We want a small ducted FPV quadcopter for filming indoors: the 100 mm class (motor to motor across the diagonal) on 2 inch propellers. We sell through specialist FPV dealers, about 4,000 a year, ready assembled. The customer adds a receiver and a battery. Dealers put it on a shelf beside five others, so the outside should catch the eye. They also do the repairs. A customer should be able to change a propeller with one hex key, and a dealer should be able to replace one crashed corner without scrapping the rest.

It has to slip through gaps and under furniture, so keep it within 150 mm wide and 35 mm high without the battery, and no heavier than 105 g without it. The battery is the usual four-cell pack, 14.8 V nominal, 55 g, with an XT30 plug rated 30 A in bursts, strapped on by the customer. Budget 370 W at full throttle, in bursts. I want total thrust of at least four times the take-off weight. People will fly it into walls and door frames, so a bump at 2 m/s shouldn't break anything.

The picture goes to ordinary analogue 5.8 GHz goggles. The camera is the standard nano size, 14 mm wide with one M2 thread in each side. Pilots must be able to set it by hand anywhere from 35 degrees down to 35 up, and it must stay there. Setting up is done from a computer with a Micro-USB cable. The fattest plug the standard allows is 10.6 by 8.5 mm, and it has to go in without taking the craft apart.

**Design reasoning**

## What the brief means in newtons

- **Take-off weight.** I aim for 87 g. With the 55 g pack and a few grams of strap that makes 145 g, or 1.42 N. Four times that is 5.7 N, so each rotor must give at least 1.42 N.
- **Wall bump.** 145 g at 2 m/s carries 0.29 J. Stopped in 10 mm, that is 29 N on average; I use 30 N on a duct rim or on the nose. If the craft gives like a spring, though, the force peaks at twice the average, 58 N. The 10 mm is my assumption for the flex of the craft and the give of the wall.
- **Battery in a crash.** The same stop is 200 m/s², or 20 g: 11 N on the upper plate on average, 22 N at the peak. The model still counts only 5.4 N.

## Four ducts and what joins them

| Choice | Alternative | Why it loses |
|---|---|---|
| Four separate ducts between two flat plates | One moulding with all four ducts | It would be about 134 × 121 mm, and one cracked ring would scrap it |
| Two plates | One plate | Full thrust of 1.8 N, 50 mm from the centre, is 90 N mm. Plates 20.5 mm apart take it as 4.4 N of pull and push in their own planes; one plate must bend |
| Motors 76.8 mm apart across, 64 mm along | A square, 70.7 mm each way | Camera, holders and pivot screw heads are 25.0 mm wide. Beside the pivot the chosen ducts' rims leave 27.7 mm; in a square, with the camera at the same place beside them, they would leave 21.6 mm |
| Motor above, propeller below | Propeller on top | Thrust would pull the rotor off its bearings against a small clip, and the spokes would stand in the faster outflow |

The ducts are 22 mm high because the board stack needs it. The stack screws end 18.5 mm above the lower plate's inner face. With 0.5 mm of air and two 1.5 mm plates, that makes 22 mm.

All four ducts are the same piece, turned to face the middle. Each has three screw lugs per plate.

## Getting 1.8 N out of a 2 inch propeller

At 50,000 rpm I estimate 1.8 N and 11.8 mN m per propeller, both still to be tested. The shaft power is 0.0118 × 5,236 = 62 W. An ideal 50.8 mm disc needs 35 W for that thrust, so the estimate is plausible.

| Per rotor | Needed | Available |
|---|---|---|
| Torque, full throttle | 11.8 mN m | 6.3 A × 1.9 mN m/A = 12 mN m, in bursts, less iron and bearing drag |
| Speed, full throttle | 50,000 rpm | (14.8 V − 6.3 A × 0.76 Ω) × 5,000 rpm/V = 50,000 rpm |
| Torque, hover at 22,000 rpm | 11.8 × (22/50)² = 2.3 mN m | 8 mN m continuous |

At 14.8 V, four motors at 6.3 A draw 25 A, which is 373 W and within the plug's 30 A. A freshly charged pack gives 16.8 V. By the same sums each motor would then draw about 7.6 A until the pack sags, which with the boards is about 31 A in all, slightly over the plug's rating. The flight controller therefore caps the draw at 370 W, which is 22 A on a fresh pack.

The motor is an outrunner with an 11 × 5 mm bought stator, twelve bought arc magnets and two 1.5 × 4 × 2 mm bearings. I make its base, cap, ring and shaft, so that a pilot with a flat centres it in the hub and turns its leads toward the boards. Thrust runs from the shaft's collar through a washer and the propeller-side bearing's seat into the base. The clip at the other end only keeps the rotor from dropping out.

Two M2 screws carry the propeller's torque: 12 mN m over 5 mm is 2.4 N each.

## A guard with windows in it

The bore leaves 0.95 mm round the blade tips. The wall is about 1 mm thick at the waist. On the outer side, where no plate braces it, the lower band thickens to 2.5 mm. At 2 mm, I estimate that about 21 N on the lower rim would close the tip gap, and a bump brings 30 N on average. Stiffness grows with the cube of the thickness. Summed round the free half of the band, 2.5 mm at the outside and 1.5 mm at the ends make it only about 1.3 times as stiff, so the blades clear up to about 21 × 1.3 = 27 N. That is too little even for the average force. The band has to become stiffer, at its ends too, or the tip gap wider.

Neighbouring ducts stand only 9.3 mm apart at the waist, and the USB plug is 10.6 mm wide. The windows facing the boards are therefore at least 11 mm high, and the plug's sides dip into them. A hex key reaches the camera's pivot screws through the windows of the front ducts.

The windows begin about level with the blade tips. The duct is thus a bumper more than a thrust-raising shroud.

## Holding the camera

Two cheeks clamp the camera by its side threads, and friction holds the angle. Ribs on the cheeks stop it at 40 degrees either way. The cheeks' lips grip the plates from outside and share the front duct screws.

## Materials and processes at 4,000 a year

| Piece | Material | Process | What it asks of the shape |
|---|---|---|---|
| Duct, 16,000 a year | PC-ABS, chromed | Injection moulding | Two slides draw the windows and lugs; faces drafted |
| Plates | Phenolic laminate, 1.5 mm | Routing | Flat outline, vent corners of 0.6 mm radius |
| Cheek | PA6 | Injection moulding | Symmetrical, so one shape serves both sides |
| Propellers, two hands | PC | Injection moulding | Parting line follows the blades |
| Motor base, bell cap | Aluminium 7075-T6, anodised | Turning, then milling | Bearing and press seats come off the lathe |
| Flux ring | Free-cutting steel, blackened | Turning | Plain ring |
| Motor shaft | Stainless steel 420 | Turning, hardening, grinding | Seats ground in line |
| Three boards | FR4 | Etching, placing, reflow | 20 × 20 mm hole pattern |

Carbon sheet would be stiffer than phenolic. It conducts, though, and the speed controller lies 3.3 mm above the lower plate. I take the insulator.

The screws that hold motors, propellers and camera have a nylon patch. An adhesive lock could crack the plastics round them.

## Boards, wires and the plug

The speed controller is lowest, then the flight controller, then the video transmitter, all on silicone grommets. Each motor's three wires run in a flat sleeve under a spoke and through a slot in the duct's inner pillar. A cable tie on the upper plate takes the pull of the battery wires and holds the antenna cable. Another holds the 220 µF, 25 V capacitor to the lower plate. The receiver is soldered to pads at the rear of the flight controller.

## Building and repairing it

1. Build each motor, then screw it under its duct's hub.
2. Set the speed controller on the lower plate's four screws; solder the capacitor and battery lead.
3. Screw on the ducts and solder the twelve motor wires. After this, every lead plugs in.
4. Add the other two boards, the upper plate, the camera with its cheeks, and last the propellers from below.

A propeller comes off with two screws. All screws are M2 button heads with a 1.3 mm key. A duct takes six screws, but its motor leads pass through it, so the dealer also takes off the camera with its cheeks, cuts the upper cable tie, lifts the upper plate and unsolders three wires. Their pads lie outside the edges of the boards above.

## Check against the brief

| Target | Verdict |
|---|---|
| 100 mm class, 2 inch propellers | Met: 100.0 mm, 50.8 mm |
| Width 150 mm | Met: 134.6 mm over the thickened bands |
| Height 35 mm | Met: 28.5 mm |
| 105 g without battery | To be weighed with the finger bars and the lens guard: 87 g is specified without them. Summing rough piece masses gives up to 94 g, which leaves them 11 g |
| Thrust four times weight | To be tested: 7.1 N under the power cap / 1.42 N = 5.0 by estimate, before the motors' own drag is taken off and the bars add weight and take thrust |
| 370 W in bursts | Met by the flight controller's cap: 370 W / 14.8 V = 25 A, or 22 A on a fresh pack. Uncapped, the motors would take 373 W and the boards about 5 W, 26 A in all, and on a fresh pack about 515 W and 31 A, slightly over the plug's 30 A. The cap costs under 2 per cent of the four rotors' 7.2 N. How long a burst the windings and the speed controller stand has to be worked out and tested |
| 2 m/s bump | Missed by estimate: the blades clear the duct only up to about 27 N, against a peak of 58 N, and a door frame's edge between the front ducts can meet the lens. To be tested at 58 N, with the lower band or tip gap changed and the lens guard on |
| Camera 35 degrees each way, holding | Range met at 40 degrees; grip to be tested |
| Micro-USB without dismantling | In doubt: the plug passes on nominal sizes, but with only 0.2 mm between its top and the windows' upper edge; to be tried, since the board sits on soft grommets, and to be worked out anew with the finger bars |
| One-key propeller change | Met: two screws, one 1.3 mm key |
| One corner replaceable | Met, with a soldering iron |
| Four-cell pack on a strap, XT30 | Fit met: two strap slots in the upper plate, plug at the tail. Hold to be worked out and tested at 22 N |
| Analogue 5.8 GHz picture | Camera and transmitter are built in; picture to be tested |
| Eye-catching outside | Chromed, wheel-like ducts; for the dealers to judge |

The weak spots, all still open:

- **Fingers and carpet.** The windows and the open underside let both reach the blades, and fingers also get in from above, between the spokes. Every opening needs bars too close for a child's finger, those below on screws for the same key; spacing, weight, lost thrust and the ways of the USB plug and the pivot screws' key have to be worked out.
- **Lens.** A flat wall meets the ducts first. With the camera tilted 25 degrees, however, the lens rim stands 0.5 mm ahead of the cheeks, open to a chair leg. Longer cheeks alone don't cure it. A door frame's square edge sinks 7.3 mm between them, so they would have to reach 7.8 mm further, and would then stand about 40 degrees beside the line of sight, in the picture. A guard that keeps such an edge off the lens, clear of the picture, has to be worked out.
- **Heat.** The speed controller has no heat sink. At 30 A held in still air it would lose an estimated 16 W, at the capped 25 A still 11 W, and overheat, so it relies on short bursts and the rotors' draught. Its processors read a thermistor on the board and turn the throttle down in time; at what heat has to be tested. It doesn't feel the motors. At 6.3 A each winding loses 6.3² × 0.76 = 30 W, enough to heat its 0.8 g of copper and the 1.4 g core by about 30 K a second without cooling. The controllers need a time limit on full throttle, still to be worked out.
- **Torque margin.** At full throttle it is 2 per cent, before the stator's iron and the bearings take their share. That share, and the thrust it leaves, have to be worked out. A slightly draggier propeller simply turns slower.

## Open blades, open lens, soft ducts

The model that follows still lacks the finger bars, the lens guard and a duct that keeps clear of the blades in a bump. All three hold up its release.

design.py (build123d, millimetres) builds the pieces and their assembly, and ends with product, the parts list, where each made piece names the folder of its shop programs. Its other words: bodies: what moves as one, the first standing still; joins: how the copies of a body hold; joints: a tree, each at 0 in the pose drawn; holds_by: the pair that keeps a setting, or hand, or load; stops: copies that meet at the end of a range; cables: drawn only; order: each copy with the way it comes from, and how far; show: about six seconds of the product at work; in_place: wound, tied or threaded where it sits; carries: the load of its use; yearly: how many are made in a year; spec: the ratings, loads, sizes and flows of such a product; drives: what moves each axis; tools: tool points with their payload; balances: it walks, flies, swims or balances. Part 1 of 2:

FILE: design.py
from functools import cache
from math import cos, hypot, radians, sin, tan

from build123d import *


# Layout: the nose points to -y, the craft's left side to +x
MOTOR_X, MOTOR_Y = 38.4, 32.0
DUCT_TURN = 42.5  # from x to a duct's own axis, which points at the middle of the craft
CORNERS = [(-1, -1), (1, -1), (1, 1), (-1, 1)]
ROTORS = ["front right", "front left", "rear left", "rear right"]
BLADE_ANGLES = [-16, -11, 18, -9]

# M2 button head screws
M2, M2_PITCH, M2_CLEAR, M2_PILOT, PLATE_HOLE = 2.0, 0.4, 2.2, 1.65, 2.3
HEAD_D, HEAD_H, KEY_AF = 3.5, 1.2, 1.3
FRAME_SCREW, CHEEK_SCREW, MOTOR_SCREW, PROP_SCREW, PIVOT_SCREW, STACK_SCREW = 5, 7, 5, 7, 7, 20  # lengths

# Duct, z from its lower rim
DUCT_H, RIM_R, WAIST_R = 22.0, 27.8, 27.35
BORE_R, THROAT_R, MOUTH_R, THROAT_Z = 26.35, 26.15, 26.6, 19.5
BEAD_SHIFT, BEAD = 1.0, [(28.15, 1.5), (27.75, 5.0), (26.65, 15.8), (26.5, 19.0)]  # an off-centre ring thickens the lower band where no plate braces it
SEAM_W, SEAM = 0.2, [(27.75, 5.4), (27.45, 10.0), (27.45, 16.2)]  # radius and height of the line where the mould's slides meet
WINDOW_Z, WINDOW_H, WINDOW_CORNER = 5.4, 10.0, 1.8
PILLAR_HALF, WINDOW_END = 5.3, 72  # half width of the narrow pillars; angle at which the wide ones begin
INNER_WINDOW_H, INNER_WINDOW_END = 11.0, 76  # these pass a 10.6 x 8.5 Micro-USB plug, and the hex key for the camera's pivot
NOTCH_H, NOTCH_END = 13.3, 44  # the raised window
LEAD_SLOT, LEAD_SLOT_Z = (5.0, 3.0, 0.8), 15.2  # width, height and corner of the lead sleeve's way through the inner pillar
LUG_CIRCLE, LUG_R, LUG_T, LUG_ANGLES, LUG_BLEND = 30.3, 2.1, 3.8, (-60, 0, 60), 30
SPOKES, SPOKE_ROUND, VALLEY_R = 5, 0.55, 2.6
SPOKE_OUTER = [(8.0, 3.0), (15.0, 4.8), (26.3, 4.0)]  # along and across a pair of spokes
SPOKE_INNER = [(11.4, 1.95), (15.0, 3.1), (26.5, 2.3)]
FORK_ROOT, SCOOP_START, SCOOP_SLOPE = 10.3, 7.0, 32
DOME = [(0, 25.8), (6, 25.3), (29, 21.4)]  # radius and height of the spokes' top
HUB_R, HUB_Z, SPOKE_END_Z = 8.0, 21.6, 19.2
MOTOR_PCD, SEAT_D, SEAT_Z = 9.0, 3.9, 24.6  # 11xx motor face: four M2 on a 9 circle
RELIEF_D, RELIEF_H, PILOT_PLAY = 4.4, 2.1, 0.1  # room for the shaft's end and clip, and for the motor's pilot
DRAFT, LEAST_DRAFT = 1.0, 0.6

# Plates
PLATE_T, PLATE_GAP, VENT_R, HORN_W = 1.5, 0.2, 0.6, 0.7
ARM_END, ARM_HORN, TAIL_HORN, NOSE_HORN = 47.7, 295, 153, 199  # the horns end at these angles round their ducts
TAIL_EDGE = [(0, 42.2), (3.3, 46.9), (8.2, 43.4), (11.6, 43.6)]
NOSE_BAY, NOSE_TIP_Y = (7.45, -35.2), -43.2
TAIL_BAR = 2.5  # half width of the bar that the ties go round
VENTS = [[(TAIL_BAR, 41.2), (7.5, 36.5), (5.5, 23.6), (TAIL_BAR, 27.3)],
         [(1.2, 23.0), (5.2, 17.0), (6.7, 10.2), (3.3, 7.0), (1.2, 7.0)],
         [(1.0, 0.3), (7.4, 6.2), (7.4, -6.4), (2.4, -11.0), (1.0, -11.0)],
         [(1.0, -15.6), (5.3, -11.6), (8.1, -15.4), (3.9, -24.9), (1.0, -22.6)],
         [(25.8, 2.2), (34.8, 0.7), (34.8, -0.7), (25.8, -2.2)]]
NOSE_VENT = [(0, -25.2), (4.5, -28.6), (4.5, -31.6), (0, -30.2), (-4.5, -31.6), (-4.5, -28.6)]
UPPER_SIDE_VENT = [(14.1, 1.0), (14.1, 6.2), (17.7, 7.4), (24.8, 1.0)]
LOWER_SIDE_VENT = [(14.1, 1.0), (14.1, 5.9), (17.7, 7.2), (21.5, 4.0), (21.5, 1.0)]
STRAP_X, STRAP_SLOT = 10.9, (13.6, 2.0)

# Camera cheek, about the pivot; its thickness lies along z
CHEEK_T, CHEEK_LIP, CHEEK_BOSS, CHEEK_HUB_R, CHEEK_RIM = 4.0, 1.5, 0.3, 2.6, 2.3
CHEEK_SPOKE, CHEEK_SPOKE_ANGLE, CHEEK_CENTRE = 1.6, 50, 2.0
CHEEK_RIB = (2.5, 6.4, 1.0)  # from, to and height of the ribs on the spokes, which end the camera's tilt
PIVOT_Y, CAMERA_W, CAMERA_TILT, TILT_LIMIT = -45.0, 14.0, 25, 90 - CHEEK_SPOKE_ANGLE  # nano camera: 14 wide, one M2 each side
CAMERA_BACK, CAMERA_TAP, LENS_D, LENS_FRONT, GLASS_D, GLASS_SEAT = 3.6, 3.1, 11.6, 9.6, 4.0, 8.6
CAMERA_SLEEVE_L = 2.0
CAMERA_POCKET, CAMERA_BOARD_T = [(-3.9, -0.3), (3.9, -0.3), (3.0, 1.4), (-3.0, 1.4)], 1.0  # the pocket lies in the case's upper and lower slope

# 1105 motor, z from its mounting face toward the propeller
FOOT_T, FOOT_LOBE_R, FOOT_HOLLOW, EDGE, LEAD_IN = 2.0, 2.0, 4.8, 0.1, 0.3
PILOT_D, PILOT_H, PILOT_FLAT = 5.6, 0.6, 2.45  # centres the motor in the hub; the flat lies opposite the leads and turns them toward their slot
STATOR_D, STATOR_H, STATOR_BORE, STATOR_Z, SLOTS, END_TURN = 11.0, 5.0, 5.0, 3.2, 9, 0.7
TUBE_END, TUBE_BORE, TUBE_SHOULDER_D, GLUE_GAP = 8.9, 3.3, 5.8, 0.03
SHAFT_D, BEARING_D, BEARING_W, BEARING_Z = 1.5, 4.0, 2.0, -PILOT_H  # bearing 681XZZ, flush with the pilot: the clip slides on in the open
SHIM_D, SHIM_T, GROOVE_D, GROOVE_W, CLIP_T, END_PLAY = 2.3, 0.2, 1.2, 0.4, 0.3, 0.05  # groove for a DIN 6799 clip 1.2
SHAFT_START, SHAFT_END, SHAFT_EDGE = -1.8, 14.8, 0.15
COLLAR_D, COLLAR_T, SHAFT_SEAT_L = 2.8, 0.3, 1.9  # the cap is pressed onto the seat as far as the collar
BELL_D, RING_BORE, RING_START, RING_END = 14.0, 12.6, 2.7, 10.0  # the ring's wall carries the magnets' flux below 1.7 T
BEARING_PRESS, SHAFT_PRESS, RING_PRESS = 0.01, 0.02, 0.03  # the bearings' seats are N7
MAGNETS, MAGNET_ARC, AIR_GAP = 12, 25, 0.2
TOOTH_H, NOTCH_ARC = 0.8, MAGNET_ARC + 0.5  # teeth on the cap's spigot space the magnets
CAP_BORE, CAP_RIM, CAP_FACE_D, CAP_HOLE, MOTOR_L = STATOR_D + 2 * AIR_GAP, 0.3, 8.2, 2.0, 11.4  # the hole is reamed H7
CAP_SLOTS, CAP_SLOT_R, CAP_SLOT_W, CAP_SLOT_ARC = 6, 4.9, 1.5, 26
TUBE_D, BEARING_SEAT, SPIGOT_D, SHAFT_SEAT_D = STATOR_BORE - GLUE_GAP, BEARING_D - BEARING_PRESS, RING_BORE + RING_PRESS, CAP_HOLE + SHAFT_PRESS
COLLAR_Z, GROOVE_Z = TUBE_END + SHIM_T, BEARING_Z - SHIM_T - CLIP_T - END_PLAY
CAP_FLOOR, CAP_START, SPIGOT_LEAD = COLLAR_Z + COLLAR_T, STATOR_Z + STATOR_H - TOOTH_H, TOOTH_H + LEAD_IN

PROP_HUB_D, PROP_HUB_H, PROP_HUB_CROWN, PROP_BORE, PROP_FLOOR, PROP_SCREWS, BLADES = 9.0, 5.0, 0.1, SHAFT_D - 0.01, 1.4, 5.0, 3
GATE_DIMPLE, HUB_MARK, HUB_MARK_X = (1.6, 0.3), (1.3, 0.1), 2.7  # diameter and depth of the hollows in the hub's lower face
# Radius; across and height of the leading edge; the same of the trailing edge; depth of the section and of its trailing edge
BLADE_ROWS = [(2.0, 3.2, 3.8, -2.9, 1.1, 2.6, 1.2), (5.0, 4.0, 4.2, -3.7, 0.8, 2.0, 1.15), (8.0, 4.5, 4.4, -4.2, 0.3, 1.6, 1.1), (13.0, 4.6, 4.3, -4.3, 0.2, 1.35, 0.9),
              (18.0, 3.9, 3.6, -4.5, 0.2, 1.25, 0.45), (22.0, 2.7, 2.7, -5.2, 0.0, 1.25, 0.35), (23.8, 0.7, 1.9, -5.7, -0.2, 1.25, 0.35), (24.8, -1.8, 1.0, -6.0, -0.3, 1.25, 0.5)]
# Shares of the chord, and of the depth over that of the edges. The section is as slender as the mould's least wall of 1 allows
AEROFOIL = [(0, 0), (0.03, 0.75), (0.1, 0.97), (0.3, 1), (0.5, 1), (0.75, 0.97), (0.88, 0.65), (1, 0)]
PROP_D, BLADE_NOSE, BLADE_CAMBER, BLADE_ROOT_R = 50.8, 0.5, 0.05, 0.5

# Boards: 20 x 20 stack, 3 holes for M2 grommets
STACK, BOARD, BOARD_T, BOARD_CORNER, BOARD_HOLE = 20.0, 27.0, 1.2, 3.0, 3.0
GROMMET_D, GROMMET_FLANGE, NUT_H = 4.4, 1.7, 1.6  # the nuts squeeze each flange from 2
ESC_WING, ESC_TAIL = (33.0, 15.6), (15.0, 18.5)  # the tabs for the motor pads and for the battery pads
MOTOR_PAD_X, MOTOR_PAD_PITCH = 15.0, 2.4
BATTERY_PAD, CAPACITOR_PAD = (4.7, 15.6), (1.25, 16.9)
EDGE_PAD, EDGE_PAD_PITCH = 12.3, 1.8  # solder pads of the flight controller
SOCKET_DEPTH, SOCKET_H, PLUG_PITCH, PLUG_GRIP, PLUG_PRESS = 4.25, 2.9, 1.0, 1.8, 0.02  # JST SH
SOCKET_MOUTH = BOARD / 2 - 0.6
VTX_SOCKET_Y, COAX_AT = -1.0, (-2.5, 9.0)
CAPACITOR_D, CAPACITOR_L, CAPACITOR_Y = 6.3, 11.0, 26.0
THERMISTOR, THERMISTOR_AT = (2.0, 1.25, 0.8), (0.0, 4.0)  # on the speed controller's upper face

# Tail
TIE_W, TIE_T, UPPER_TIE_Y, LOWER_TIE_Y = 2.0, 0.9, 36.8, 34.3
TIE_HEAD = (3.6, 3.4, 3.6)
XT30_SIZE, XT30_PINS = (10.2, 11.0, 5.2), 5.0  # XT30U-M
XT30_GRIP, XT30_LIP, XT30_WELL, XT30_CUP = 4.4, (0.8, 0.2), 1.0, 2.5  # the ribbed grip, length and height of its lip, the well at the back and the solder cups
SHRINK_L, SHRINK_WALL = 6.0, 0.3  # heat-shrink tube over each cup
XT30_AT, XT30_YAW = (-8.2, 66.8, 20.7), 18
ANTENNA_AT, ANTENNA_L, ANTENNA_YAW, ANTENNA_DROOP = (-3.8, 57.0, 16.5), 24.5, 9, 7.5
BATTERY_WIRE, MOTOR_WIRE, SIGNAL_WIRE, COAX = 2.4, 0.9, 0.7, 1.1
SLEEVE_W, SLEEVE_T, SPOKE_SLOPE = 4.4, MOTOR_WIRE + 0.6, 6.5
SLEEVE_RUN, SLEEVE_BEND, SLEEVE_DIP = 7.0, 24.0, 36  # straight length, then radius and angle of its dip through the lead slot
SLEEVE_CUFF = 0.15  # the straight length is a second layer thicker

# Heights over the floor
DUCT_Z = HEAD_H + CHEEK_LIP
TOP_Z = DUCT_Z + DUCT_H
PIVOT_Z = DUCT_Z + DUCT_H / 2
GROMMET_H = 2 * GROMMET_FLANGE + BOARD_T
GROMMET_Z = [DUCT_Z + PLATE_T + NUT_H + k * GROMMET_H for k in range(4)]
ESC_Z, FC_Z, VTX_Z = (z + GROMMET_FLANGE for z in GROMMET_Z[:3])

BOTTOM = (Align.CENTER, Align.CENTER, Align.MIN)
TOP = (Align.CENTER, Align.CENTER, Align.MAX)


def polar(radius, angle):
    return radius * cos(radians(angle)), radius * sin(radians(angle))


def flipped(points):
    return [(x, -y) for x, y in reversed(points)]


def duct_place(sx, sy):
    turn = {(-1, -1): DUCT_TURN, (1, -1): 180 - DUCT_TURN, (1, 1): 180 + DUCT_TURN, (-1, 1): -DUCT_TURN}[sx, sy]
    return Pos(sx * MOTOR_X, sy * MOTOR_Y, DUCT_Z) * Rot(0, 0, turn)


DUCTS = [duct_place(*corner) for corner in CORNERS]
LUGS = [tuple((duct * Pos(*polar(LUG_CIRCLE, a))).position)[:2] for duct in DUCTS for a in LUG_ANGLES]
NOSE_LUGS = sorted(p for p in LUGS if p[1] < -MOTOR_Y)
OTHER_LUGS = [p for p in LUGS if p not in NOSE_LUGS]
STACK_HOLES = [(sx * STACK / 2, sy * STACK / 2) for sx, sy in CORNERS]
MOTOR_HOLES = [polar(MOTOR_PCD / 2, 45 + 90 * k) for k in range(4)]
PROP_HOLES = [(0, -PROP_SCREWS / 2), (0, PROP_SCREWS / 2)]


def turned(profile):
    """A solid of revolution about z from its (radius, z) corners."""
    with BuildPart() as part:
        with BuildSketch(Plane.XZ):
            Polygon(*profile, align=None)
        revolve(axis=Axis.Z)
    return part.part


def ring(bore, outside, length):
    with BuildPart() as part:
        Cylinder(outside / 2, length, align=BOTTOM)
        Cylinder(bore / 2, length, align=BOTTOM, mode=Mode.SUBTRACT)
    return part.part


def pilot_outline(play=0.0):
    with BuildSketch() as pilot:
        Circle((PILOT_D + play) / 2)
        split(bisect_by=Plane.YZ.offset(-PILOT_FLAT - play / 2))
    return pilot.sketch


# ---------------------------------------------------------------- duct

DUCT_BORE = [(MOUTH_R, 0.5), (BORE_R, WINDOW_Z - 0.5), (THROAT_R, THROAT_Z), (BORE_R - 0.1, DUCT_H - 0.7)]


def duct_wall():
    """The waisted ring with its rounded rims, the bead of its lower band and the seams."""
    with BuildPart() as bead:
        with BuildSketch(Plane.XZ):
            with BuildLine():
                Polyline((BEAD[0][0] - 0.05, 0.6), *BEAD, (0, BEAD[-1][1]), (0, 0.05), (BEAD[0][0] - 0.6, 0.05))
                RadiusArc((BEAD[0][0] - 0.6, 0.05), (BEAD[0][0] - 0.05, 0.6), -0.6)
            make_face()
        revolve(axis=Axis.Z)
    with BuildPart() as wall:
        with Locations((-BEAD_SHIFT, 0)):
            add(bead.part)
        Cylinder(MOUTH_R + 0.4, DUCT_H, align=BOTTOM, mode=Mode.SUBTRACT)
        with BuildSketch(Plane.XZ):
            with BuildLine():
                Polyline(*DUCT_BORE)
                ThreePointArc(DUCT_BORE[-1], (27.0, DUCT_H), (RIM_R - 0.05, DUCT_H - 0.7))
                Polyline((RIM_R - 0.05, DUCT_H - 0.7), (RIM_R, DUCT_H - PLATE_T), (WAIST_R, WINDOW_Z + WINDOW_H + 0.4),
                         (WAIST_R, WINDOW_Z - 0.4), (RIM_R, PLATE_T), (RIM_R - 0.05, 0.5))
                ThreePointArc((RIM_R - 0.05, 0.5), (27.2, 0), DUCT_BORE[0])
            make_face()
        revolve(axis=Axis.Z)
        with BuildSketch(Plane.YZ):
            Polygon(*SEAM, (MOUTH_R, SEAM[-1][1]), (MOUTH_R, SEAM[0][1]), align=None)
            mirror(about=Plane.YZ)
        extrude(amount=SEAM_W / 2, both=True)
    return wall.part


def duct_window(height, end):
    """A window from the narrow pillar to the angle end; it opens toward +x, the way its slide draws."""
    middle = (12 + end) / 2
    with BuildPart() as window:
        for depth in (20, 31):
            grow = (depth - 24) * tan(radians(DRAFT))
            near = (PILLAR_HALF - 2 * grow - depth * sin(radians(middle))) / cos(radians(middle))
            far = depth * tan(radians(end - middle))
            with BuildSketch(Plane((*polar(depth, middle), 0), x_dir=(*polar(1, middle + 90), 0), z_dir=(*polar(1, middle), 0))):
                with Locations(((near + far) / 2, WINDOW_Z + height / 2)):
                    RectangleRounded(far - near, height + 2 * grow, WINDOW_CORNER)
        loft(ruled=True)
    return window.part


def lead_slot():
    with BuildPart() as slot:
        with BuildSketch(Plane.YZ.offset(THROAT_R - 1)):
            with Locations((0, LEAD_SLOT_Z)):
                RectangleRounded(*LEAD_SLOT)
        extrude(amount=3, taper=-DRAFT)
    return slot.part


def lug_gap():
    """The room between the upper and the lower lugs, drafted along x."""
    low, high, rise = PLATE_T + LUG_T, DUCT_H - PLATE_T - LUG_T, 35 * tan(radians(LEAST_DRAFT))
    with BuildPart() as gap:
        with BuildSketch(Plane.XZ):
            Polygon((-1, low + rise / 4), (34, low - rise * 3 / 4), (34, high + rise * 3 / 4), (-1, high - rise / 4), align=None)
        extrude(amount=50, both=True)
    return gap.part


def duct_lugs():
    """Three lugs against the inside of each plate, blended into the ring."""
    gap = lug_gap()
    with BuildPart() as lugs:
        with BuildSketch(Plane.XY.offset(PLATE_T)):
            for angle in LUG_ANGLES:
                with BuildLine():
                    roots = [polar(RIM_R - 0.03, angle + way * LUG_BLEND) for way in (-1, 1)]
                    eyes = [Vector(polar(LUG_CIRCLE, angle)) + Vector(polar(LUG_R, angle + way * 33)) for way in (-1, 1)]
                    Polyline(eyes[0], roots[0], (0, 0), roots[1], eyes[1])
                    ThreePointArc(eyes[1], polar(LUG_CIRCLE + LUG_R, angle), eyes[0])
                make_face()
            Circle(MOUTH_R + 0.2, mode=Mode.SUBTRACT)
        extrude(amount=DUCT_H - 2 * PLATE_T)
        add(gap, mode=Mode.SUBTRACT)
    return lugs.part


def spoke_openings():
    """The gap between two pairs of spokes, and the slot within a pair."""
    step, reach = 360 / SPOKES, MOUTH_R
    (u0, v0), kink, end = SPOKE_OUTER
    slope = (kink[1] - v0) / (kink[0] - u0)
    apex = (v0 - slope * u0) / (tan(radians(step / 2)) - slope)
    side = [Vector(kink), Vector(end).normalized() * reach]
    other = [Vector(p.X, -p.Y).rotate(Axis.Z, step) for p in side]
    with BuildSketch() as gap:
        with BuildLine():
            Polyline(side[1], side[0], (apex, apex * tan(radians(step / 2))), *other)
            ThreePointArc(other[1], polar(reach, step / 2), side[1])
        make_face()
        corners = gap.vertices().sort_by_distance((0, 0, 0))
        fillet(corners[0], VALLEY_R)
        fillet(gap.vertices().sort_by_distance((0, 0, 0))[-2:], 1.2)
    root, knee, tip = SPOKE_INNER
    with BuildSketch() as slot:
        with BuildLine():
            Polyline(root, knee, tip, *flipped([root, knee, tip]))
            ThreePointArc((root[0], -root[1]), (FORK_ROOT, 0), root)
        make_face()
        fillet(slot.vertices().sort_by(Axis.X)[-2:], 0.9)
    return gap.sketch, slot.sketch


def duct_spider():
    """The domed hub and its five forked spokes."""
    edge = DOME[-1][0]
    with BuildPart() as spider:
        with BuildSketch(Plane.XZ):
            with BuildLine():
                Polyline(*DOME[1:], (edge, SPOKE_END_Z), (HUB_R, HUB_Z), (0, HUB_Z), DOME[0])
                TangentArc(*DOME[:2], tangent=(1, 0))
            make_face()
        revolve(axis=Axis.Z)
        for opening in spoke_openings():
            with BuildSketch(Plane.XY.offset(DOME[0][1])):
                with PolarLocations(0, SPOKES):
                    add(opening)
            extrude(amount=-8, taper=LEAST_DRAFT, mode=Mode.SUBTRACT)
        top = max(spider.faces(), key=lambda f: f.area if f.bounding_box().max.Z > SEAT_Z else 0)
        fillet([e for w in top.inner_wires() for e in w.edges()], SPOKE_ROUND)
        Cylinder(MOUTH_R + 0.3, 60, mode=Mode.INTERSECT)
        for k in range(SPOKES):  # a scoop runs down into each fork
            start = Plane(Rot(0, 0, k * 360 / SPOKES) * Pos(SCOOP_START, 0, DOME[1][1] - 0.2) * Rot(0, 90 + SCOOP_SLOPE, 0))
            with BuildSketch(start.offset(-1)):
                with BuildLine():
                    Polyline((-0.9, 1.6), (-3, 1.9), (-3, -1.9), (-0.9, -1.6))
                    ThreePointArc((-0.9, -1.6), (0, 0), (-0.9, 1.6))
                make_face()
            extrude(amount=6.4, mode=Mode.SUBTRACT)
    return spider.part


@cache
def make_duct():
    wall, lugs, spider = duct_wall(), duct_lugs(), duct_spider()
    inner, outer, notch = duct_window(INNER_WINDOW_H, INNER_WINDOW_END), duct_window(WINDOW_H, WINDOW_END), duct_window(NOTCH_H, NOTCH_END)
    windows = [inner, mirror(inner, Plane.XZ), mirror(outer, Plane.YZ), Rot(0, 0, 180) * outer, mirror(notch, Plane.XZ), lead_slot()]
    pilot = pilot_outline(PILOT_PLAY)
    with BuildPart() as duct:
        add(wall)
        add(lugs)
        for opening in windows:
            add(opening, mode=Mode.SUBTRACT)
        add(spider)
        with Locations(*[polar(LUG_CIRCLE, a) for a in LUG_ANGLES]):
            Cylinder(M2_PILOT / 2, DUCT_H, align=BOTTOM, mode=Mode.SUBTRACT)
        with Locations(*[(x, y, SEAT_Z) for x, y in MOTOR_HOLES]):
            Cone(SEAT_D / 2, SEAT_D / 2 + 0.1, 2, align=BOTTOM, mode=Mode.SUBTRACT)
            Cylinder(M2_CLEAR / 2, 4, align=TOP, mode=Mode.SUBTRACT)
        with Locations((0, 0, HUB_Z)):
            Cone(RELIEF_D / 2, RELIEF_D / 2 - 0.2, RELIEF_H, align=BOTTOM, mode=Mode.SUBTRACT)
        with BuildSketch(Plane.XY.offset(HUB_Z)):
            add(pilot)
        extrude(amount=PILOT_H + PILOT_PLAY, mode=Mode.SUBTRACT)
    return duct.part


# ---------------------------------------------------------------- plates


def plate_outline():
    """A cross whose hollow sides follow the four ducts."""
    def round_duct(sy, angle, out=0.0):
        x, y = polar(RIM_R + PLATE_GAP + out, angle)
        return MOTOR_X + x, sy * MOTOR_Y + y

    with BuildSketch() as outline:
        with BuildLine():
            tail = FilletPolyline((-TAIL_EDGE[1][0], TAIL_EDGE[1][1]), *TAIL_EDGE, round_duct(1, TAIL_HORN, HORN_W), radius=1.4)
            ThreePointArc(round_duct(1, TAIL_HORN, HORN_W), round_duct(1, TAIL_HORN - 0.6, HORN_W / 2), round_duct(1, TAIL_HORN))
            ThreePointArc(round_duct(1, TAIL_HORN), round_duct(1, 225), round_duct(1, ARM_HORN))
            for sy in (1, -1):
                ThreePointArc(round_duct(sy, sy * ARM_HORN), round_duct(sy, sy * (ARM_HORN + 0.6), HORN_W / 2), round_duct(sy, sy * ARM_HORN, HORN_W))
            ThreePointArc(round_duct(1, ARM_HORN, HORN_W), (ARM_END, 0), round_duct(-1, -ARM_HORN, HORN_W))
            nose = round_duct(-1, NOSE_HORN)
            ThreePointArc(round_duct(-1, -ARM_HORN), round_duct(-1, 135), nose)
            ThreePointArc(nose, ((nose[0] + NOSE_BAY[0]) / 2, NOSE_TIP_Y), (NOSE_BAY[0], nose[1]))
            bay = ThreePointArc((NOSE_BAY[0], nose[1]), (0, NOSE_BAY[1]), (-NOSE_BAY[0], nose[1]))
            Line(bay @ 1, tail @ 0)
        make_face()
        split(bisect_by=Plane.YZ)
        mirror(about=Plane.YZ)
    return outline.sketch


def plate_vents(side_vent):
    with BuildSketch() as vents:
        for corners in (*VENTS, side_vent, flipped(side_vent)):
            with BuildLine():
                FilletPolyline(*corners, radius=VENT_R, close=True)
            make_face()
        with Locations((STRAP_X, 0)):
            SlotOverall(*STRAP_SLOT, rotation=90)
        mirror(about=Plane.YZ)
        with BuildLine():
            FilletPolyline(*NOSE_VENT, radius=VENT_R, close=True)
        make_face()
    return vents.sketch


def plate(side_vent, holes):
    outline, vents = plate_outline(), plate_vents(side_vent)
    with BuildPart() as part:
        with BuildSketch():
            add(outline)
            add(vents, mode=Mode.SUBTRACT)
            with Locations(*holes):
                Circle(PLATE_HOLE / 2, mode=Mode.SUBTRACT)
        extrude(amount=PLATE_T)
    return part.part


def make_upper_plate():
    return plate(UPPER_SIDE_VENT, LUGS)


def make_lower_plate():
    return plate(LOWER_SIDE_VENT, LUGS + STACK_HOLES)


# ---------------------------------------------------------------- camera cheek

CHEEK_HOLE = (NOSE_LUGS[1][1] - PIVOT_Y, NOSE_LUGS[1][0] - CAMERA_W / 2 - CHEEK_BOSS - CHEEK_T / 2)  # behind the pivot; off the mid-plane


def make_cheek():
    """A half ring on two spokes. Its lips lie outside the plates; x runs aft, +z away from the camera."""
    inner, outer, tail = DUCT_H / 2, DUCT_H / 2 + CHEEK_LIP, CHEEK_HOLE[0] + CHEEK_T / 2
    front = CHEEK_CENTRE - outer + CHEEK_RIM
    with BuildSketch() as side:
        with BuildLine():
            Polyline((CHEEK_CENTRE - 0.5, inner), (tail, inner), (tail, outer), (CHEEK_CENTRE, outer))
            ThreePointArc((CHEEK_CENTRE, outer), (CHEEK_CENTRE - outer, 0), (CHEEK_CENTRE, -outer))
            Polyline((CHEEK_CENTRE, -outer), (tail, -outer), (tail, -inner), (CHEEK_CENTRE - 0.5, -inner))
            ThreePointArc((CHEEK_CENTRE - 0.5, -inner), (front, 0), (CHEEK_CENTRE - 0.5, inner))
        make_face()
        Circle(CHEEK_HUB_R)
        for way in (-1, 1):
            with Locations(Rot(0, 0, 180 + way * CHEEK_SPOKE_ANGLE)):
                Rectangle(10.0, CHEEK_SPOKE, align=(Align.MIN, Align.CENTER))
        fillet([v for v in side.vertices() if v.X < 0.5 and hypot(v.X - CHEEK_CENTRE, v.Y) < outer - 0.5], 0.7)
    with BuildPart() as cheek:
        extrude(side.sketch, amount=CHEEK_T / 2)
        walls = [f for f in cheek.faces() if abs(f.normal_at().Z) < 0.5 and abs(f.normal_at().Y) < 0.9999]
        draft([f for f in walls if f.center().X < tail - 0.1 and hypot(f.center().X - CHEEK_CENTRE, f.center().Y) < outer - 0.5], Plane.XY, DRAFT)
        mirror(about=Plane.XY)
        with BuildSketch(Plane.XZ):  # the lips end round about their screws
            with Locations((tail, 0)):
                Rectangle(CHEEK_T - 0.6, CHEEK_T + 1)
            with Locations((tail - CHEEK_T / 2 - 0.1, 0)):
                Circle(CHEEK_T / 2, mode=Mode.SUBTRACT)
        extrude(amount=outer + 1, both=True, mode=Mode.SUBTRACT)
        Cylinder(CHEEK_HUB_R - 0.4, CHEEK_T / 2 + CHEEK_BOSS, align=TOP)
        start, end, height = CHEEK_RIB
        with Locations(*[Rot(0, 0, 180 + way * CHEEK_SPOKE_ANGLE) * Pos((start + end) / 2, 0, -CHEEK_T / 2) for way in (-1, 1)]):
            Box(end - start, CHEEK_SPOKE - CHEEK_T * tan(radians(DRAFT)) - 0.02, height, align=TOP)
        Hole(M2_CLEAR / 2)
        with Locations((CHEEK_HOLE[0], 0, CHEEK_HOLE[1])):
            Cylinder(M2_CLEAR / 2, 2 * outer + 2, rotation=(90, 0, 0), mode=Mode.SUBTRACT)
    return cheek.part


# ---------------------------------------------------------------- propellers


def blade_point(row, hand, along, side=0):
    """A point of a section, at a share of its chord: on the back (side 1), the camber line (0) or the face (-1)."""
    radius, lead_y, lead_z, trail_y, trail_z, thick, tail = row
    camber = 4 * BLADE_CAMBER * (lead_y - trail_y) * along * (1 - along)
    edge = BLADE_NOSE + along * (tail - BLADE_NOSE)
    depth = edge + (thick - edge) * dict(AEROFOIL).get(along, 0)
    return radius, hand * (lead_y + along * (trail_y - lead_y)), lead_z + along * (trail_z - lead_z) + camber + side * depth / 2


def blade_curve(row, hand, side=0):
    return Edge.make_spline([Vector(blade_point(row, hand, along, side)) for along, _ in AEROFOIL], parameters=[along ** 0.5 for along, _ in AEROFOIL])


def blade(hand):
    """One twisted aerofoil along x; hand 1 turns anticlockwise, seen from above."""
    with BuildPart() as part:
        sections = []
        for row in BLADE_ROWS:
            with BuildLine() as section:
                back, face = blade_curve(row, hand, 1), blade_curve(row, hand, -1)
                add([back, face])
                Line(back @ 0, face @ 0)
                Line(back @ 1, face @ 1)
            sections.append(Face(section.wire()))
        loft(sections)
        Cylinder(PROP_D / 2, 3 * PROP_HUB_H, mode=Mode.INTERSECT)
    return part.part


def propeller(hand):
    one, bore = blade(hand), PROP_BORE / 2
    with BuildPart() as part:
        with BuildSketch(Plane.XZ.rotated((0, 0, 180 / BLADES))):  # the hub is crowned, to draw both ways
            with BuildLine():
                end = PROP_HUB_D / 2 - PROP_HUB_CROWN
                Polyline((end, 0), (0, 0), (0, PROP_HUB_H), (end, PROP_HUB_H))
                ThreePointArc((end, PROP_HUB_H), (PROP_HUB_D / 2, PROP_HUB_H / 2), (end, 0))
            make_face()
        revolve(axis=Axis.Z)
        with PolarLocations(0, BLADES):
            add(one)
        fillet([e for e in part.edges(Select.NEW) if e.length > PROP_HUB_H], BLADE_ROOT_R)
        add(turned([(0, PROP_FLOOR), (bore, PROP_FLOOR), (bore, PROP_HUB_H - LEAD_IN), (bore + LEAD_IN / 2, PROP_HUB_H), (0, PROP_HUB_H)]), mode=Mode.SUBTRACT)
        with Locations(*PROP_HOLES):
            Hole(M2_CLEAR / 2)
        for x, (d, depth) in ((0, GATE_DIMPLE), (-HUB_MARK_X, HUB_MARK), (HUB_MARK_X, HUB_MARK)):
            with Locations((x, 0)):
                Cone(d / 2, d / 2 - depth / 2, depth, align=BOTTOM, mode=Mode.SUBTRACT)
    return part.part


def make_propeller_cw():
    return propeller(-1)


def make_propeller_ccw():
    return propeller(1)


# ---------------------------------------------------------------- motor


def foot_outline():
    """Four lobes round the screws; the leads leave through one of the hollows between them."""
    with BuildSketch() as foot:
        with BuildLine():
            for k, hole in enumerate(MOTOR_HOLES):
                lobe, hollows = Vector(hole), [Vector(polar(FOOT_HOLLOW, 90 * n)) for n in (k, k + 1)]
                start, end = (lobe + (h - lobe).normalized() * FOOT_LOBE_R for h in hollows)
                ThreePointArc(start, polar(MOTOR_PCD / 2 + FOOT_LOBE_R, 45 + 90 * k), end)
                ThreePointArc(end, polar(FOOT_HOLLOW - (end - hollows[1]).length, 90 * k + 90), start.rotate(Axis.Z, 90))
        make_face()
    return foot.sketch


def make_motor_base():
    """Four tapped lobes, the pilot, and the tube that carries the stator outside and the bearings inside."""
    tube, seat, foot, pilot = TUBE_D / 2, BEARING_SEAT / 2, foot_outline(), pilot_outline()
    with BuildPart() as base:
        extrude(foot, amount=FOOT_T)
        extrude(pilot, amount=-PILOT_H)
        add(turned([(PILOT_D / 2 - 2 * EDGE, -PILOT_H), (PILOT_D / 2, -PILOT_H), (PILOT_D / 2, 2 * EDGE - PILOT_H)]), mode=Mode.SUBTRACT)
        add(turned([(0, FOOT_T), (TUBE_SHOULDER_D / 2, FOOT_T), (TUBE_SHOULDER_D / 2, STATOR_Z), (tube, STATOR_Z),
                    (tube, TUBE_END - EDGE), (tube - EDGE, TUBE_END), (0, TUBE_END)]))
        add(turned([(0, BEARING_Z), (seat + EDGE, BEARING_Z), (seat, BEARING_Z + LEAD_IN), (seat, BEARING_Z + BEARING_W), (TUBE_BORE / 2, BEARING_Z + BEARING_W),
                    (TUBE_BORE / 2, TUBE_END - BEARING_W), (seat, TUBE_END - BEARING_W), (seat, TUBE_END - LEAD_IN), (seat + EDGE, TUBE_END), (0, TUBE_END)]), mode=Mode.SUBTRACT)
        with Locations(*MOTOR_HOLES):
            Hole(M2 / 2)
    return base.part


def stator_teeth():
    with BuildSketch() as teeth:
        Circle(STATOR_D / 2)
        Circle(STATOR_D / 2 - 0.4, mode=Mode.SUBTRACT)
        with PolarLocations(STATOR_D / 2, SLOTS, start_angle=180 / SLOTS):
            Rectangle(1.5, 0.8, mode=Mode.SUBTRACT)
        with PolarLocations(4.0, SLOTS):
            Rectangle(2.4, 1.0)
        Circle(STATOR_BORE / 2 + 0.6)
        Circle(STATOR_BORE / 2, mode=Mode.SUBTRACT)
    return teeth.sketch


def make_stator_core():
    teeth = stator_teeth()
    with BuildPart() as core:
        extrude(teeth, amount=STATOR_H)
    return core.part


def make_winding():
    """Nine coils, one round each tooth, joined by their crossovers."""
    teeth = stator_teeth()
    with BuildPart() as coil:
        for radius, width in ((3.15, 2.1), (4.8, 3.1)):
            with BuildSketch(Plane.YZ.offset(radius)):
                with Locations((0, STATOR_H / 2)):
                    RectangleRounded(width, STATOR_H + 2 * END_TURN, 0.9)
        loft()
    with BuildPart() as winding:
        with PolarLocations(0, SLOTS):
            add(coil.part)
        with Locations((0, 0, -END_TURN + 0.1)):
            add(ring(6.6, 7.4, 0.4))
        extrude(teeth, amount=STATOR_H, mode=Mode.SUBTRACT)
    return winding.part


def make_bell_cap():
    """Closes the flux ring, spaces the magnets, holds the shaft and carries the propeller."""
    spigot, hole = SPIGOT_D / 2, CAP_HOLE / 2
    with BuildPart() as cap:
        add(turned([(hole, CAP_FLOOR + EDGE), (hole + EDGE, CAP_FLOOR), (CAP_BORE / 2, CAP_FLOOR), (CAP_BORE / 2, CAP_START), (spigot - 2 * EDGE, CAP_START),
                    (spigot, CAP_START + SPIGOT_LEAD), (spigot, RING_END), (BELL_D / 2, RING_END), (BELL_D / 2, RING_END + CAP_RIM), (CAP_FACE_D / 2, MOTOR_L), (hole, MOTOR_L)]))
        with BuildSketch(Plane.XY.offset(CAP_START)):
            with PolarLocations(0, MAGNETS, start_angle=MAGNET_ARC / 2):
                Polygon((0, 0), polar(BELL_D / 2, -NOTCH_ARC / 2), polar(BELL_D / 2, NOTCH_ARC / 2), align=None)
        extrude(amount=TOOTH_H, mode=Mode.SUBTRACT)
        with BuildSketch(Plane.XY.offset(CAP_FLOOR)):
            for k in range(CAP_SLOTS):
                with BuildLine(mode=Mode.PRIVATE) as path:
                    CenterArc((0, 0), CAP_SLOT_R, k * 360 / CAP_SLOTS - CAP_SLOT_ARC / 2, CAP_SLOT_ARC)
                SlotArc(path.edge(), CAP_SLOT_W)
        extrude(amount=MOTOR_L, mode=Mode.SUBTRACT)
        with Locations(*PROP_HOLES):
            Hole(M2 / 2)
    return cap.part


def make_flux_ring():
    bore, outside = RING_BORE / 2, BELL_D / 2
    return turned([(bore, RING_START), (outside, RING_START), (outside, RING_END), (bore + 2 * EDGE, RING_END), (bore, RING_END - 2 * EDGE)])


def make_magnet():
    with BuildPart() as magnet:
        with BuildSketch(Plane.XZ):
            inner, outer = STATOR_D / 2 + AIR_GAP, RING_BORE / 2 - GLUE_GAP / 2
            Polygon((inner, 0), (outer, 0), (outer, STATOR_H), (inner, STATOR_H), align=None)
        revolve(axis=Axis.Z, revolution_arc=MAGNET_ARC)
    return magnet.part


def make_shaft():
    """Its collar squares the cap and sets the end play."""
    r, root, seat, edge, seat_end = SHAFT_D / 2, GROOVE_D / 2, SHAFT_SEAT_D / 2, SHAFT_EDGE, CAP_FLOOR + SHAFT_SEAT_L
    return turned([(0, SHAFT_START), (r - edge, SHAFT_START), (r, SHAFT_START + edge), (r, GROOVE_Z), (root, GROOVE_Z), (root, GROOVE_Z + GROOVE_W), (r, GROOVE_Z + GROOVE_W),
                   (r, COLLAR_Z), (COLLAR_D / 2, COLLAR_Z), (COLLAR_D / 2, CAP_FLOOR), (seat, CAP_FLOOR), (seat, seat_end - LEAD_IN), (seat - EDGE, seat_end),
                   (r, seat_end), (r, SHAFT_END - edge), (r - edge, SHAFT_END), (0, SHAFT_END)])


def make_bearing_outer():
    """Outer ring with its two shields."""
    return turned([(1.7, 0), (BEARING_D / 2, 0), (BEARING_D / 2, BEARING_W), (1.7, BEARING_W), (1.7, BEARING_W - 0.1), (1.15, BEARING_W - 0.1), (1.15, 0.1), (1.7, 0.1)])


def make_bearing_inner():
    return ring(SHAFT_D, 2.25, BEARING_W)


def make_shim():
    return ring(SHAFT_D + 0.05, SHIM_D, SHIM_T)


def make_clip():
    with BuildPart() as clip:
        with BuildSketch():
            Circle(1.5)
            Circle(GROOVE_D / 2, mode=Mode.SUBTRACT)
            Polygon((0, -0.4), (1.6, -0.75), (1.6, 0.75), (0, 0.4), align=None, mode=Mode.SUBTRACT)
        extrude(amount=CLIP_T)
    return clip.part


def make_lead_sleeve():
    """Flat sleeve over a motor's three wires: along x, then dipping."""
    with BuildPart() as sleeve:
        with BuildLine(Plane.XZ):
            run = Line((0, 0), (SLEEVE_RUN, 0))
            JernArc(run @ 1, run % 1, SLEEVE_BEND, -SLEEVE_DIP)
        with BuildSketch(Plane.YZ):
            SlotOverall(SLEEVE_W, SLEEVE_T)
            SlotOverall(SLEEVE_W - 0.5, MOTOR_WIRE + 0.1, mode=Mode.SUBTRACT)
        sweep()
        with BuildSketch(Plane.YZ):
            with Locations((0, -SLEEVE_CUFF / 2)):
                SlotOverall(SLEEVE_W + 2 * SLEEVE_CUFF, SLEEVE_T + SLEEVE_CUFF)
            SlotOverall(SLEEVE_W - 0.5, MOTOR_WIRE + 0.1, mode=Mode.SUBTRACT)
        extrude(amount=SLEEVE_RUN)
    return sleeve.part


# ---------------------------------------------------------------- boards


def board_outline(tabs=False):
    with BuildSketch() as outline:
        RectangleRounded(BOARD, BOARD, BOARD_CORNER)
        if tabs:
            RectangleRounded(*ESC_WING, 1.0)
            RectangleRounded(ESC_TAIL[0], 2 * ESC_TAIL[1], 1.0)
            with Locations((0, -BOARD / 2)):
                Rectangle(BOARD, BOARD, align=(Align.CENTER, Align.MAX), mode=Mode.SUBTRACT)
            fillet([v for v in outline.vertices() if abs(abs(v.X) - BOARD / 2) + abs(abs(v.Y) - ESC_WING[1] / 2) < 0.01
                    or abs(abs(v.X) - ESC_TAIL[0] / 2) + abs(v.Y - BOARD / 2) < 0.01], 1.0)
    return outline.sketch


def bare_board(tabs=False):
    outline = board_outline(tabs)
    with BuildPart() as board:
        extrude(outline, amount=BOARD_T)
        with Locations(*STACK_HOLES):
            Hole(BOARD_HOLE / 2)
    return board.part


def make_speed_controller():
    return bare_board(tabs=True)


def make_flight_controller():
    return bare_board()


def make_video_transmitter():
    return bare_board()


def make_grommet():
    flange, waist = GROMMET_D / 2, BOARD_HOLE / 2
    return turned([(M2 / 2, 0), (flange - 0.5, 0), (flange, 0.5), (flange, GROMMET_FLANGE), (waist, GROMMET_FLANGE), (waist, GROMMET_H - GROMMET_FLANGE),
                   (flange, GROMMET_H - GROMMET_FLANGE), (flange, GROMMET_H - 0.5), (flange - 0.5, GROMMET_H), (M2 / 2, GROMMET_H)])


def make_nut():
    with BuildPart() as nut:
        with BuildSketch():
            RegularPolygon(2.0, 6, major_radius=False)
            Circle(M2 / 2, mode=Mode.SUBTRACT)
        extrude(amount=NUT_H)
    return nut.part


def make_socket(poles):
    """Side-entry socket on z = 0, its mouth at y = 0 facing -y; the rib keys the plug."""
    with BuildPart() as socket:
        Box(poles * PLUG_PITCH + 2, SOCKET_DEPTH, SOCKET_H, align=(Align.CENTER, Align.MIN, Align.MIN))
        with Locations((0, 0, 0.5)):
            Box(poles * PLUG_PITCH + 1, 3.2, 1.9, align=(Align.CENTER, Align.MIN, Align.MIN), mode=Mode.SUBTRACT)
            Box(0.6, 3.2, 0.3, align=(Align.CENTER, Align.MIN, Align.MIN))
    return socket.part


def make_plug(poles):
    with BuildPart() as plug:
        with Locations((0, 0, 0.5)):
            Box(poles * PLUG_PITCH + 1 + 2 * PLUG_PRESS, 3.1, 1.9, align=(Align.CENTER, Align.MIN, Align.MIN))
            Box(0.7, 3.1, 0.35, align=(Align.CENTER, Align.MIN, Align.MIN), mode=Mode.SUBTRACT)
        with Locations((0, 0, 0.2)):
            Box(poles * PLUG_PITCH + 2, PLUG_GRIP, 2.5, align=(Align.CENTER, Align.MAX, Align.MIN))
    return plug.part


def make_coax_socket():
    """U.FL receptacle."""
    with BuildPart() as socket:
        Box(2.6, 2.6, 0.35, align=BOTTOM)
        Cylinder(1.0, 1.25, align=BOTTOM)
    return socket.part


def make_coax_plug():
    with BuildPart() as plug:
        with Locations((0, 0, 0.45)):
            Cylinder(1.4, 1.8, align=BOTTOM)
            Cylinder(1.0 - PLUG_PRESS / 2, 0.8, align=BOTTOM, mode=Mode.SUBTRACT)
        with Locations((0, 1.1, 0.95)):
            Box(1.6, 2.4, 1.3, align=(Align.CENTER, Align.MIN, Align.MIN))
    return plug.part


def make_thermistor():
    """Chip of size 0805."""
    with BuildPart() as chip:
        Box(*THERMISTOR, align=BOTTOM)
    return chip.part


def make_capacitor():
    r = CAPACITOR_D / 2
    return turned([(0, 0), (r - 0.3, 0), (r, 0.3), (r, 1.2), (r - 0.3, 1.7), (r, 2.2), (r, CAPACITOR_L - 0.3), (r - 0.3, CAPACITOR_L), (0, CAPACITOR_L)])


# ---------------------------------------------------------------- camera: z is its line of sight, x its pivot


def make_camera_case():
    side = CAMERA_W - 0.4
    with BuildPart() as case:
        with BuildSketch(Plane.XY.offset(-CAMERA_BACK)):
            RectangleRounded(side, side, 0.8)
        extrude(amount=CAMERA_BACK - CHEEK_SPOKE / 2)
        with BuildSketch(Plane.XY.offset(-CHEEK_SPOKE / 2)):
            RectangleRounded(side - 1.2, side - 1.2, 1.2)
        with BuildSketch(Plane.XY.offset(2.2)):
            RectangleRounded(9.8, 9.8, 3.6)
        loft()
        foot, crest = Vector(0, side / 2 - 0.6, -CHEEK_SPOKE / 2), Vector(0, 4.9, 2.2)
        slope = Plane(foot + (crest - foot) * 0.3, x_dir=(-1, 0, 0), z_dir=(crest - foot).cross(Vector(1, 0, 0)))
        with BuildSketch(slope, Plane(Rot(0, 0, 180) * slope.location)):
            Polygon(*CAMERA_POCKET, align=None)
        extrude(amount=0.25, both=True, mode=Mode.SUBTRACT)
        Cylinder(4.6, 4.0, align=BOTTOM)
        Cylinder(2.0, CAMERA_W, rotation=(0, 90, 0))
        Cylinder(3.5, 12, mode=Mode.SUBTRACT)  # M7 lens mount
        with GridLocations(CAMERA_W, 0, 2, 1):
            Cylinder(M2 / 2, 2 * CAMERA_TAP, rotation=(0, 90, 0), mode=Mode.SUBTRACT)
    return case.part


def make_camera_lens():
    r = LENS_D / 2
    with BuildPart() as lens:
        add(turned([(0, -1.5), (3.5, -1.5), (3.5, 4.0), (5.1, 4.0), (5.1, 5.9), (r, 6.4), (r, LENS_FRONT - 0.3), (r - 0.3, LENS_FRONT),
                    (r - 0.8, LENS_FRONT), (r - 1.0, LENS_FRONT - 0.4), (GLASS_D / 2, LENS_FRONT - 0.2), (GLASS_D / 2, GLASS_SEAT), (0, GLASS_SEAT)]))
        with Locations((0, 0, 4.0)):  # the ribbed focusing ring
            with PolarLocations(5.1, 30):
                Box(0.5, 0.45, 1.7, align=BOTTOM, mode=Mode.SUBTRACT)
    return lens.part


def make_camera_glass():
    r = GLASS_D / 2
    with BuildPart() as glass:
        with BuildSketch(Plane.XZ):
            with BuildLine():
                Polyline((0, 1.2), (0, 0), (r, 0), (r, 0.6))
                TangentArc((0, 1.2), (r, 0.6), tangent=(1, 0))
            make_face()
        revolve(axis=Axis.Z)
    return glass.part


def make_camera_board():
    with BuildPart() as board:
        with BuildSketch():
            RectangleRounded(CAMERA_W - 0.4, CAMERA_W - 0.4, 0.8)
        extrude(amount=-CAMERA_BOARD_T)
        Box(5.0, 4.2, 0.7, align=BOTTOM)  # image sensor
        with Locations((0, -4.0, -CAMERA_BOARD_T)):
            Box(6.0, 4.0, 0.8, align=TOP)
    return board.part


def make_camera_sleeve():
    """Takes the bending off the crimps of the camera's three wires"""
    with BuildPart() as sleeve:
        with BuildSketch():
            SlotOverall(2 * PLUG_PITCH + 2 * SIGNAL_WIRE, 2 * SIGNAL_WIRE)
            with GridLocations(PLUG_PITCH, 0, 3, 1):
                Circle(SIGNAL_WIRE / 2, mode=Mode.SUBTRACT)
        extrude(amount=CAMERA_SLEEVE_L)
    return sleeve.part


# ---------------------------------------------------------------- tail


def make_xt30_housing():
    """The wires enter at y = 0; the battery's plug goes into the far end."""
    width, length, height = XT30_SIZE
    lip, proud = XT30_LIP
    with BuildPart() as housing:
        with BuildSketch(Plane.XZ) as section:
            Rectangle(width, height)
            chamfer(section.vertices().group_by(Axis.X)[-1], 0.9)
            fillet(section.vertices().group_by(Axis.X)[0], 0.4)
        extrude(amount=-length)
        with BuildSketch(Plane.XZ.offset(-length)):
            offset(section.sketch_local, amount=-0.35)
        extrude(amount=6.5, mode=Mode.SUBTRACT)
        for grow, reach in ((0, XT30_GRIP), (proud, lip)):
            with BuildSketch(Plane.XZ):
                RectangleRounded(width + 2 * grow, height + 2 * grow, 0.4)
            extrude(amount=-reach)
        with Locations((0, (lip + XT30_GRIP) / 2)):  # finger hollows, and ribs on both sides
            with Locations((0, 0, height / 2), (0, 0, -height / 2)):
                Box(width - 2.6, XT30_GRIP - lip - 1.2, 0.4, mode=Mode.SUBTRACT)
            with GridLocations(width, 1.0, 2, 3):
                Box(0.4, 0.5, height - 1.4, mode=Mode.SUBTRACT)
        with BuildSketch(Plane.XZ):
            RectangleRounded(width - 1.4, height - 1.4, 0.6)
        extrude(amount=-XT30_WELL, mode=Mode.SUBTRACT)
        with GridLocations(XT30_PINS, 0, 2, 1):
            Cylinder(1.3, 2 * length, rotation=(90, 0, 0), mode=Mode.SUBTRACT)
    return housing.part

def make_xt30_pin():
    cup = BATTERY_WIRE / 2 + PLUG_PRESS
    return turned([(0, -XT30_CUP), (cup, -XT30_CUP), (cup, XT30_WELL), (1.3, XT30_WELL), (1.3, 4.5), (1.0, 4.5), (1.0, 9.6), (0.6, 10.2), (0, 10.2)])


def make_shrink_sleeve():
    """Covers a solder cup from the floor of the well, and stiffens the wire behind it."""
    return ring(BATTERY_WIRE, BATTERY_WIRE + 2 * SHRINK_WALL, SHRINK_L)


def make_antenna():
    """Sleeve dipole in heat-shrink tube."""
    return turned([(0, 0), (1.2, 0), (2.0, 1.5), (2.0, 11.0), (1.5, 13.0), (1.5, ANTENNA_L - 0.4), (1.1, ANTENNA_L), (0, ANTENNA_L)])


def cable_tie(loop, head_at):
    """A band drawn round the corners of loop (x, z), and its ratchet head."""
    with BuildPart() as tie:
        with BuildSketch(Plane.XZ):
            Polygon(*loop, align=None)
            offset(amount=TIE_T)
        extrude(amount=TIE_W / 2, both=True)
        with Locations((head_at[0], 0, head_at[1])):
            Box(*TIE_HEAD)
            Box(TIE_T, TIE_W, TIE_HEAD[2], mode=Mode.SUBTRACT)
        with BuildSketch(Plane.XZ.offset(-TIE_HEAD[1])):
            Polygon(*loop, align=None)
        extrude(amount=2 * TIE_HEAD[1], mode=Mode.SUBTRACT)
    return tie.part


def make_upper_tie():
    return cable_tie([(TAIL_BAR, 0), (-TAIL_BAR, 0), (-4.0, -2.2), (-4.0, -3.2), (-3.4, -3.9), (-1.9, -4.5), (-1.2, -4.5), (0.4, -3.7), (TAIL_BAR, -PLATE_T)], (-6.0, -3.6))


def make_lower_tie():
    r = CAPACITOR_D / 2 / cos(radians(15))
    over = [(x, z + PLATE_T + CAPACITOR_D / 2) for x, z in (polar(r, a) for a in range(-15, 200, 30))]
    return cable_tie([(-TAIL_BAR, 0), (TAIL_BAR, 0), (TAIL_BAR, PLATE_T), *over, (-TAIL_BAR, PLATE_T)], (4.8, -0.2))


def make_screw(length):
    with BuildPart() as screw:
        with BuildSketch(Plane.XZ):
            with BuildLine():
                Polyline((1.0, HEAD_H), (0, HEAD_H), (0, -length), (M2 / 2 - 0.2, -length), (M2 / 2, 0.2 - length), (M2 / 2, 0), (HEAD_D / 2, 0), (HEAD_D / 2, 0.25))
                RadiusArc((HEAD_D / 2, 0.25), (1.0, HEAD_H), -1.5)
            make_face()
        revolve(axis=Axis.Z)
        with BuildSketch(Plane.XY.offset(HEAD_H)):
            RegularPolygon(KEY_AF / 2, 6, major_radius=False)
        extrude(amount=-0.9, mode=Mode.SUBTRACT)
    return screw.part


# ---------------------------------------------------------------- places

OVER = Rot(180, 0, 0)
MOTORS = [duct * Pos(0, 0, HUB_Z) * OVER for duct in DUCTS]
PROPS = [Pos(sx * MOTOR_X, sy * MOTOR_Y, DUCT_Z + HUB_Z - MOTOR_L - PROP_HUB_H) * Rot(0, 0, a) for (sx, sy), a in zip(CORNERS, BLADE_ANGLES)]
BELLS = [prop * Pos(0, 0, PROP_HUB_H + MOTOR_L) * OVER for prop in PROPS]
SLEEVES = [duct * Pos(HUB_R, 0, HUB_Z) * Rot(0, SPOKE_SLOPE, 0) * Pos(0, 0, -SLEEVE_T / 2) for duct in DUCTS]
SLEEVE_END = Pos(SLEEVE_RUN, 0, -SLEEVE_BEND) * Rot(0, SLEEVE_DIP, 0) * Pos(0, 0, SLEEVE_BEND)
BEARINGS = [Pos(0, 0, BEARING_Z), Pos(0, 0, TUBE_END - BEARING_W)]
SHIMS = [Pos(0, 0, BEARING_Z - SHIM_T), Pos(0, 0, TUBE_END)]
CAMERA = Pos(0, PIVOT_Y, PIVOT_Z) * Rot(90 - CAMERA_TILT, 0, 0)
CAMERA_SOCKET = CAMERA * Pos(0, SOCKET_H / 2, -CAMERA_BACK - CAMERA_BOARD_T - SOCKET_DEPTH) * Rot(90, 0, 0)
CAMERA_LEAD = CAMERA_SOCKET * Pos(0, -PLUG_GRIP, SOCKET_H / 2) * Rot(90, 0, 0)
CHEEKS = [Plane((sx * (CAMERA_W / 2 + CHEEK_BOSS + CHEEK_T / 2), PIVOT_Y, PIVOT_Z), x_dir=(0, 1, 0), z_dir=(sx, 0, 0)).location for sx in (-1, 1)]
ESC_SOCKET = Pos(0, -SOCKET_MOUTH, ESC_Z) * Rot(0, 180, 0)
FC_SOCKET = Pos(0, -SOCKET_MOUTH, FC_Z + BOARD_T)
VTX_SOCKET = Pos(-SOCKET_MOUTH, VTX_SOCKET_Y, VTX_Z + BOARD_T) * Rot(0, 0, -90)
COAX_SOCKET = Pos(*COAX_AT, VTX_Z + BOARD_T)
CAPACITOR = Pos(0, CAPACITOR_Y, DUCT_Z + PLATE_T + CAPACITOR_D / 2) * Rot(-90, 0, 0)
XT30 = Pos(XT30_AT) * Rot(0, 0, XT30_YAW) * Rot(-3, 0, 0)
XT30_POLES = [XT30 * Pos(sx * XT30_PINS / 2, 0, 0) * Rot(-90, 0, 0) for sx in (-1, 1)]
SHRINK_SLEEVES = [pole * Pos(0, 0, XT30_WELL - SHRINK_L) for pole in XT30_POLES]
ANTENNA = Pos(ANTENNA_AT) * Rot(0, 0, ANTENNA_YAW) * Rot(-90 - ANTENNA_DROOP, 0, 0)

if __name__ == "__main__":
    duct, cheek, cw, ccw = make_duct(), make_cheek(), make_propeller_cw(), make_propeller_ccw()
    base, core, winding, cap, flux_ring, magnet, shaft = make_motor_base(), make_stator_core(), make_winding(), make_bell_cap(), make_flux_ring(), make_magnet(), make_shaft()
    outer, inner, shim, clip, sleeve = make_bearing_outer(), make_bearing_inner(), make_shim(), make_clip(), make_lead_sleeve()
    grommet, nut, socket, plug, pin = make_grommet(), make_nut(), make_socket(7), make_plug(7), make_xt30_pin()
    screw = {n: make_screw(n) for n in {FRAME_SCREW, CHEEK_SCREW, MOTOR_SCREW, PROP_SCREW, PIVOT_SCREW, STACK_SCREW}}
    assembly = Compound(children=[
        Pos(0, 0, DUCT_Z) * make_lower_plate(),  # Lower plate-1
        Pos(0, 0, TOP_Z - PLATE_T) * make_upper_plate(),  # Upper plate-1
        *[at * duct for at in DUCTS],  # Duct
        *[Pos(x, y, DUCT_Z) * OVER * screw[FRAME_SCREW] for x, y in OTHER_LUGS],  # Frame screw
        *[Pos(x, y, TOP_Z) * screw[FRAME_SCREW] for x, y in OTHER_LUGS],  # Frame screw
        *[at * cheek for at in CHEEKS],  # Cheek
        *[Pos(x, y, DUCT_Z - CHEEK_LIP) * OVER * screw[CHEEK_SCREW] for x, y in NOSE_LUGS],  # Cheek screw
        *[Pos(x, y, TOP_Z + CHEEK_LIP) * screw[CHEEK_SCREW] for x, y in NOSE_LUGS],  # Cheek screw
        CAMERA * make_camera_case(),  # Camera case-1
        CAMERA * make_camera_lens(),  # Camera lens-1
        CAMERA * Pos(0, 0, GLASS_SEAT) * make_camera_glass(),  # Camera glass-1
        CAMERA * Pos(0, 0, -CAMERA_BACK) * make_camera_board(),  # Camera board-1
        CAMERA_SOCKET * make_socket(3),  # Camera socket-1
        CAMERA_SOCKET * make_plug(3),  # Camera plug-1
        CAMERA_LEAD * make_camera_sleeve(),  # Camera lead sleeve-1
        *[at * Pos(0, 0, CHEEK_T / 2) * screw[PIVOT_SCREW] for at in CHEEKS],  # Pivot screw
        *[at * base for at in MOTORS],  # Motor base
        *[at * Pos(0, 0, STATOR_Z) * core for at in MOTORS],  # Stator core
        *[at * Pos(0, 0, STATOR_Z) * winding for at in MOTORS],  # Stator winding
        *[at * seat * outer for at in MOTORS for seat in BEARINGS],  # Bearing outer ring
        *[at * seat * inner for at in BELLS for seat in BEARINGS],  # Bearing inner ring
        *[at * cap for at in BELLS],  # Bell cap
        *[at * flux_ring for at in BELLS],  # Flux ring
        *[at * Pos(0, 0, STATOR_Z) * Rot(0, 0, k * 360 / MAGNETS) * magnet for at in BELLS for k in range(MAGNETS)],  # Rotor magnet
        *[at * shaft for at in BELLS],  # Motor shaft
        *[at * seat * shim for at in BELLS for seat in SHIMS],  # Shaft washer
        *[at * Pos(0, 0, GROOVE_Z) * clip for at in BELLS],  # Shaft clip
        *[at * Pos(x, y, SEAT_Z) * screw[MOTOR_SCREW] for at in DUCTS for x, y in MOTOR_HOLES],  # Motor screw
        *[at * sleeve for at in SLEEVES],  # Lead sleeve
        *[at * cw for at in PROPS[0::2]],  # Propeller CW
        *[at * ccw for at in PROPS[1::2]],  # Propeller CCW
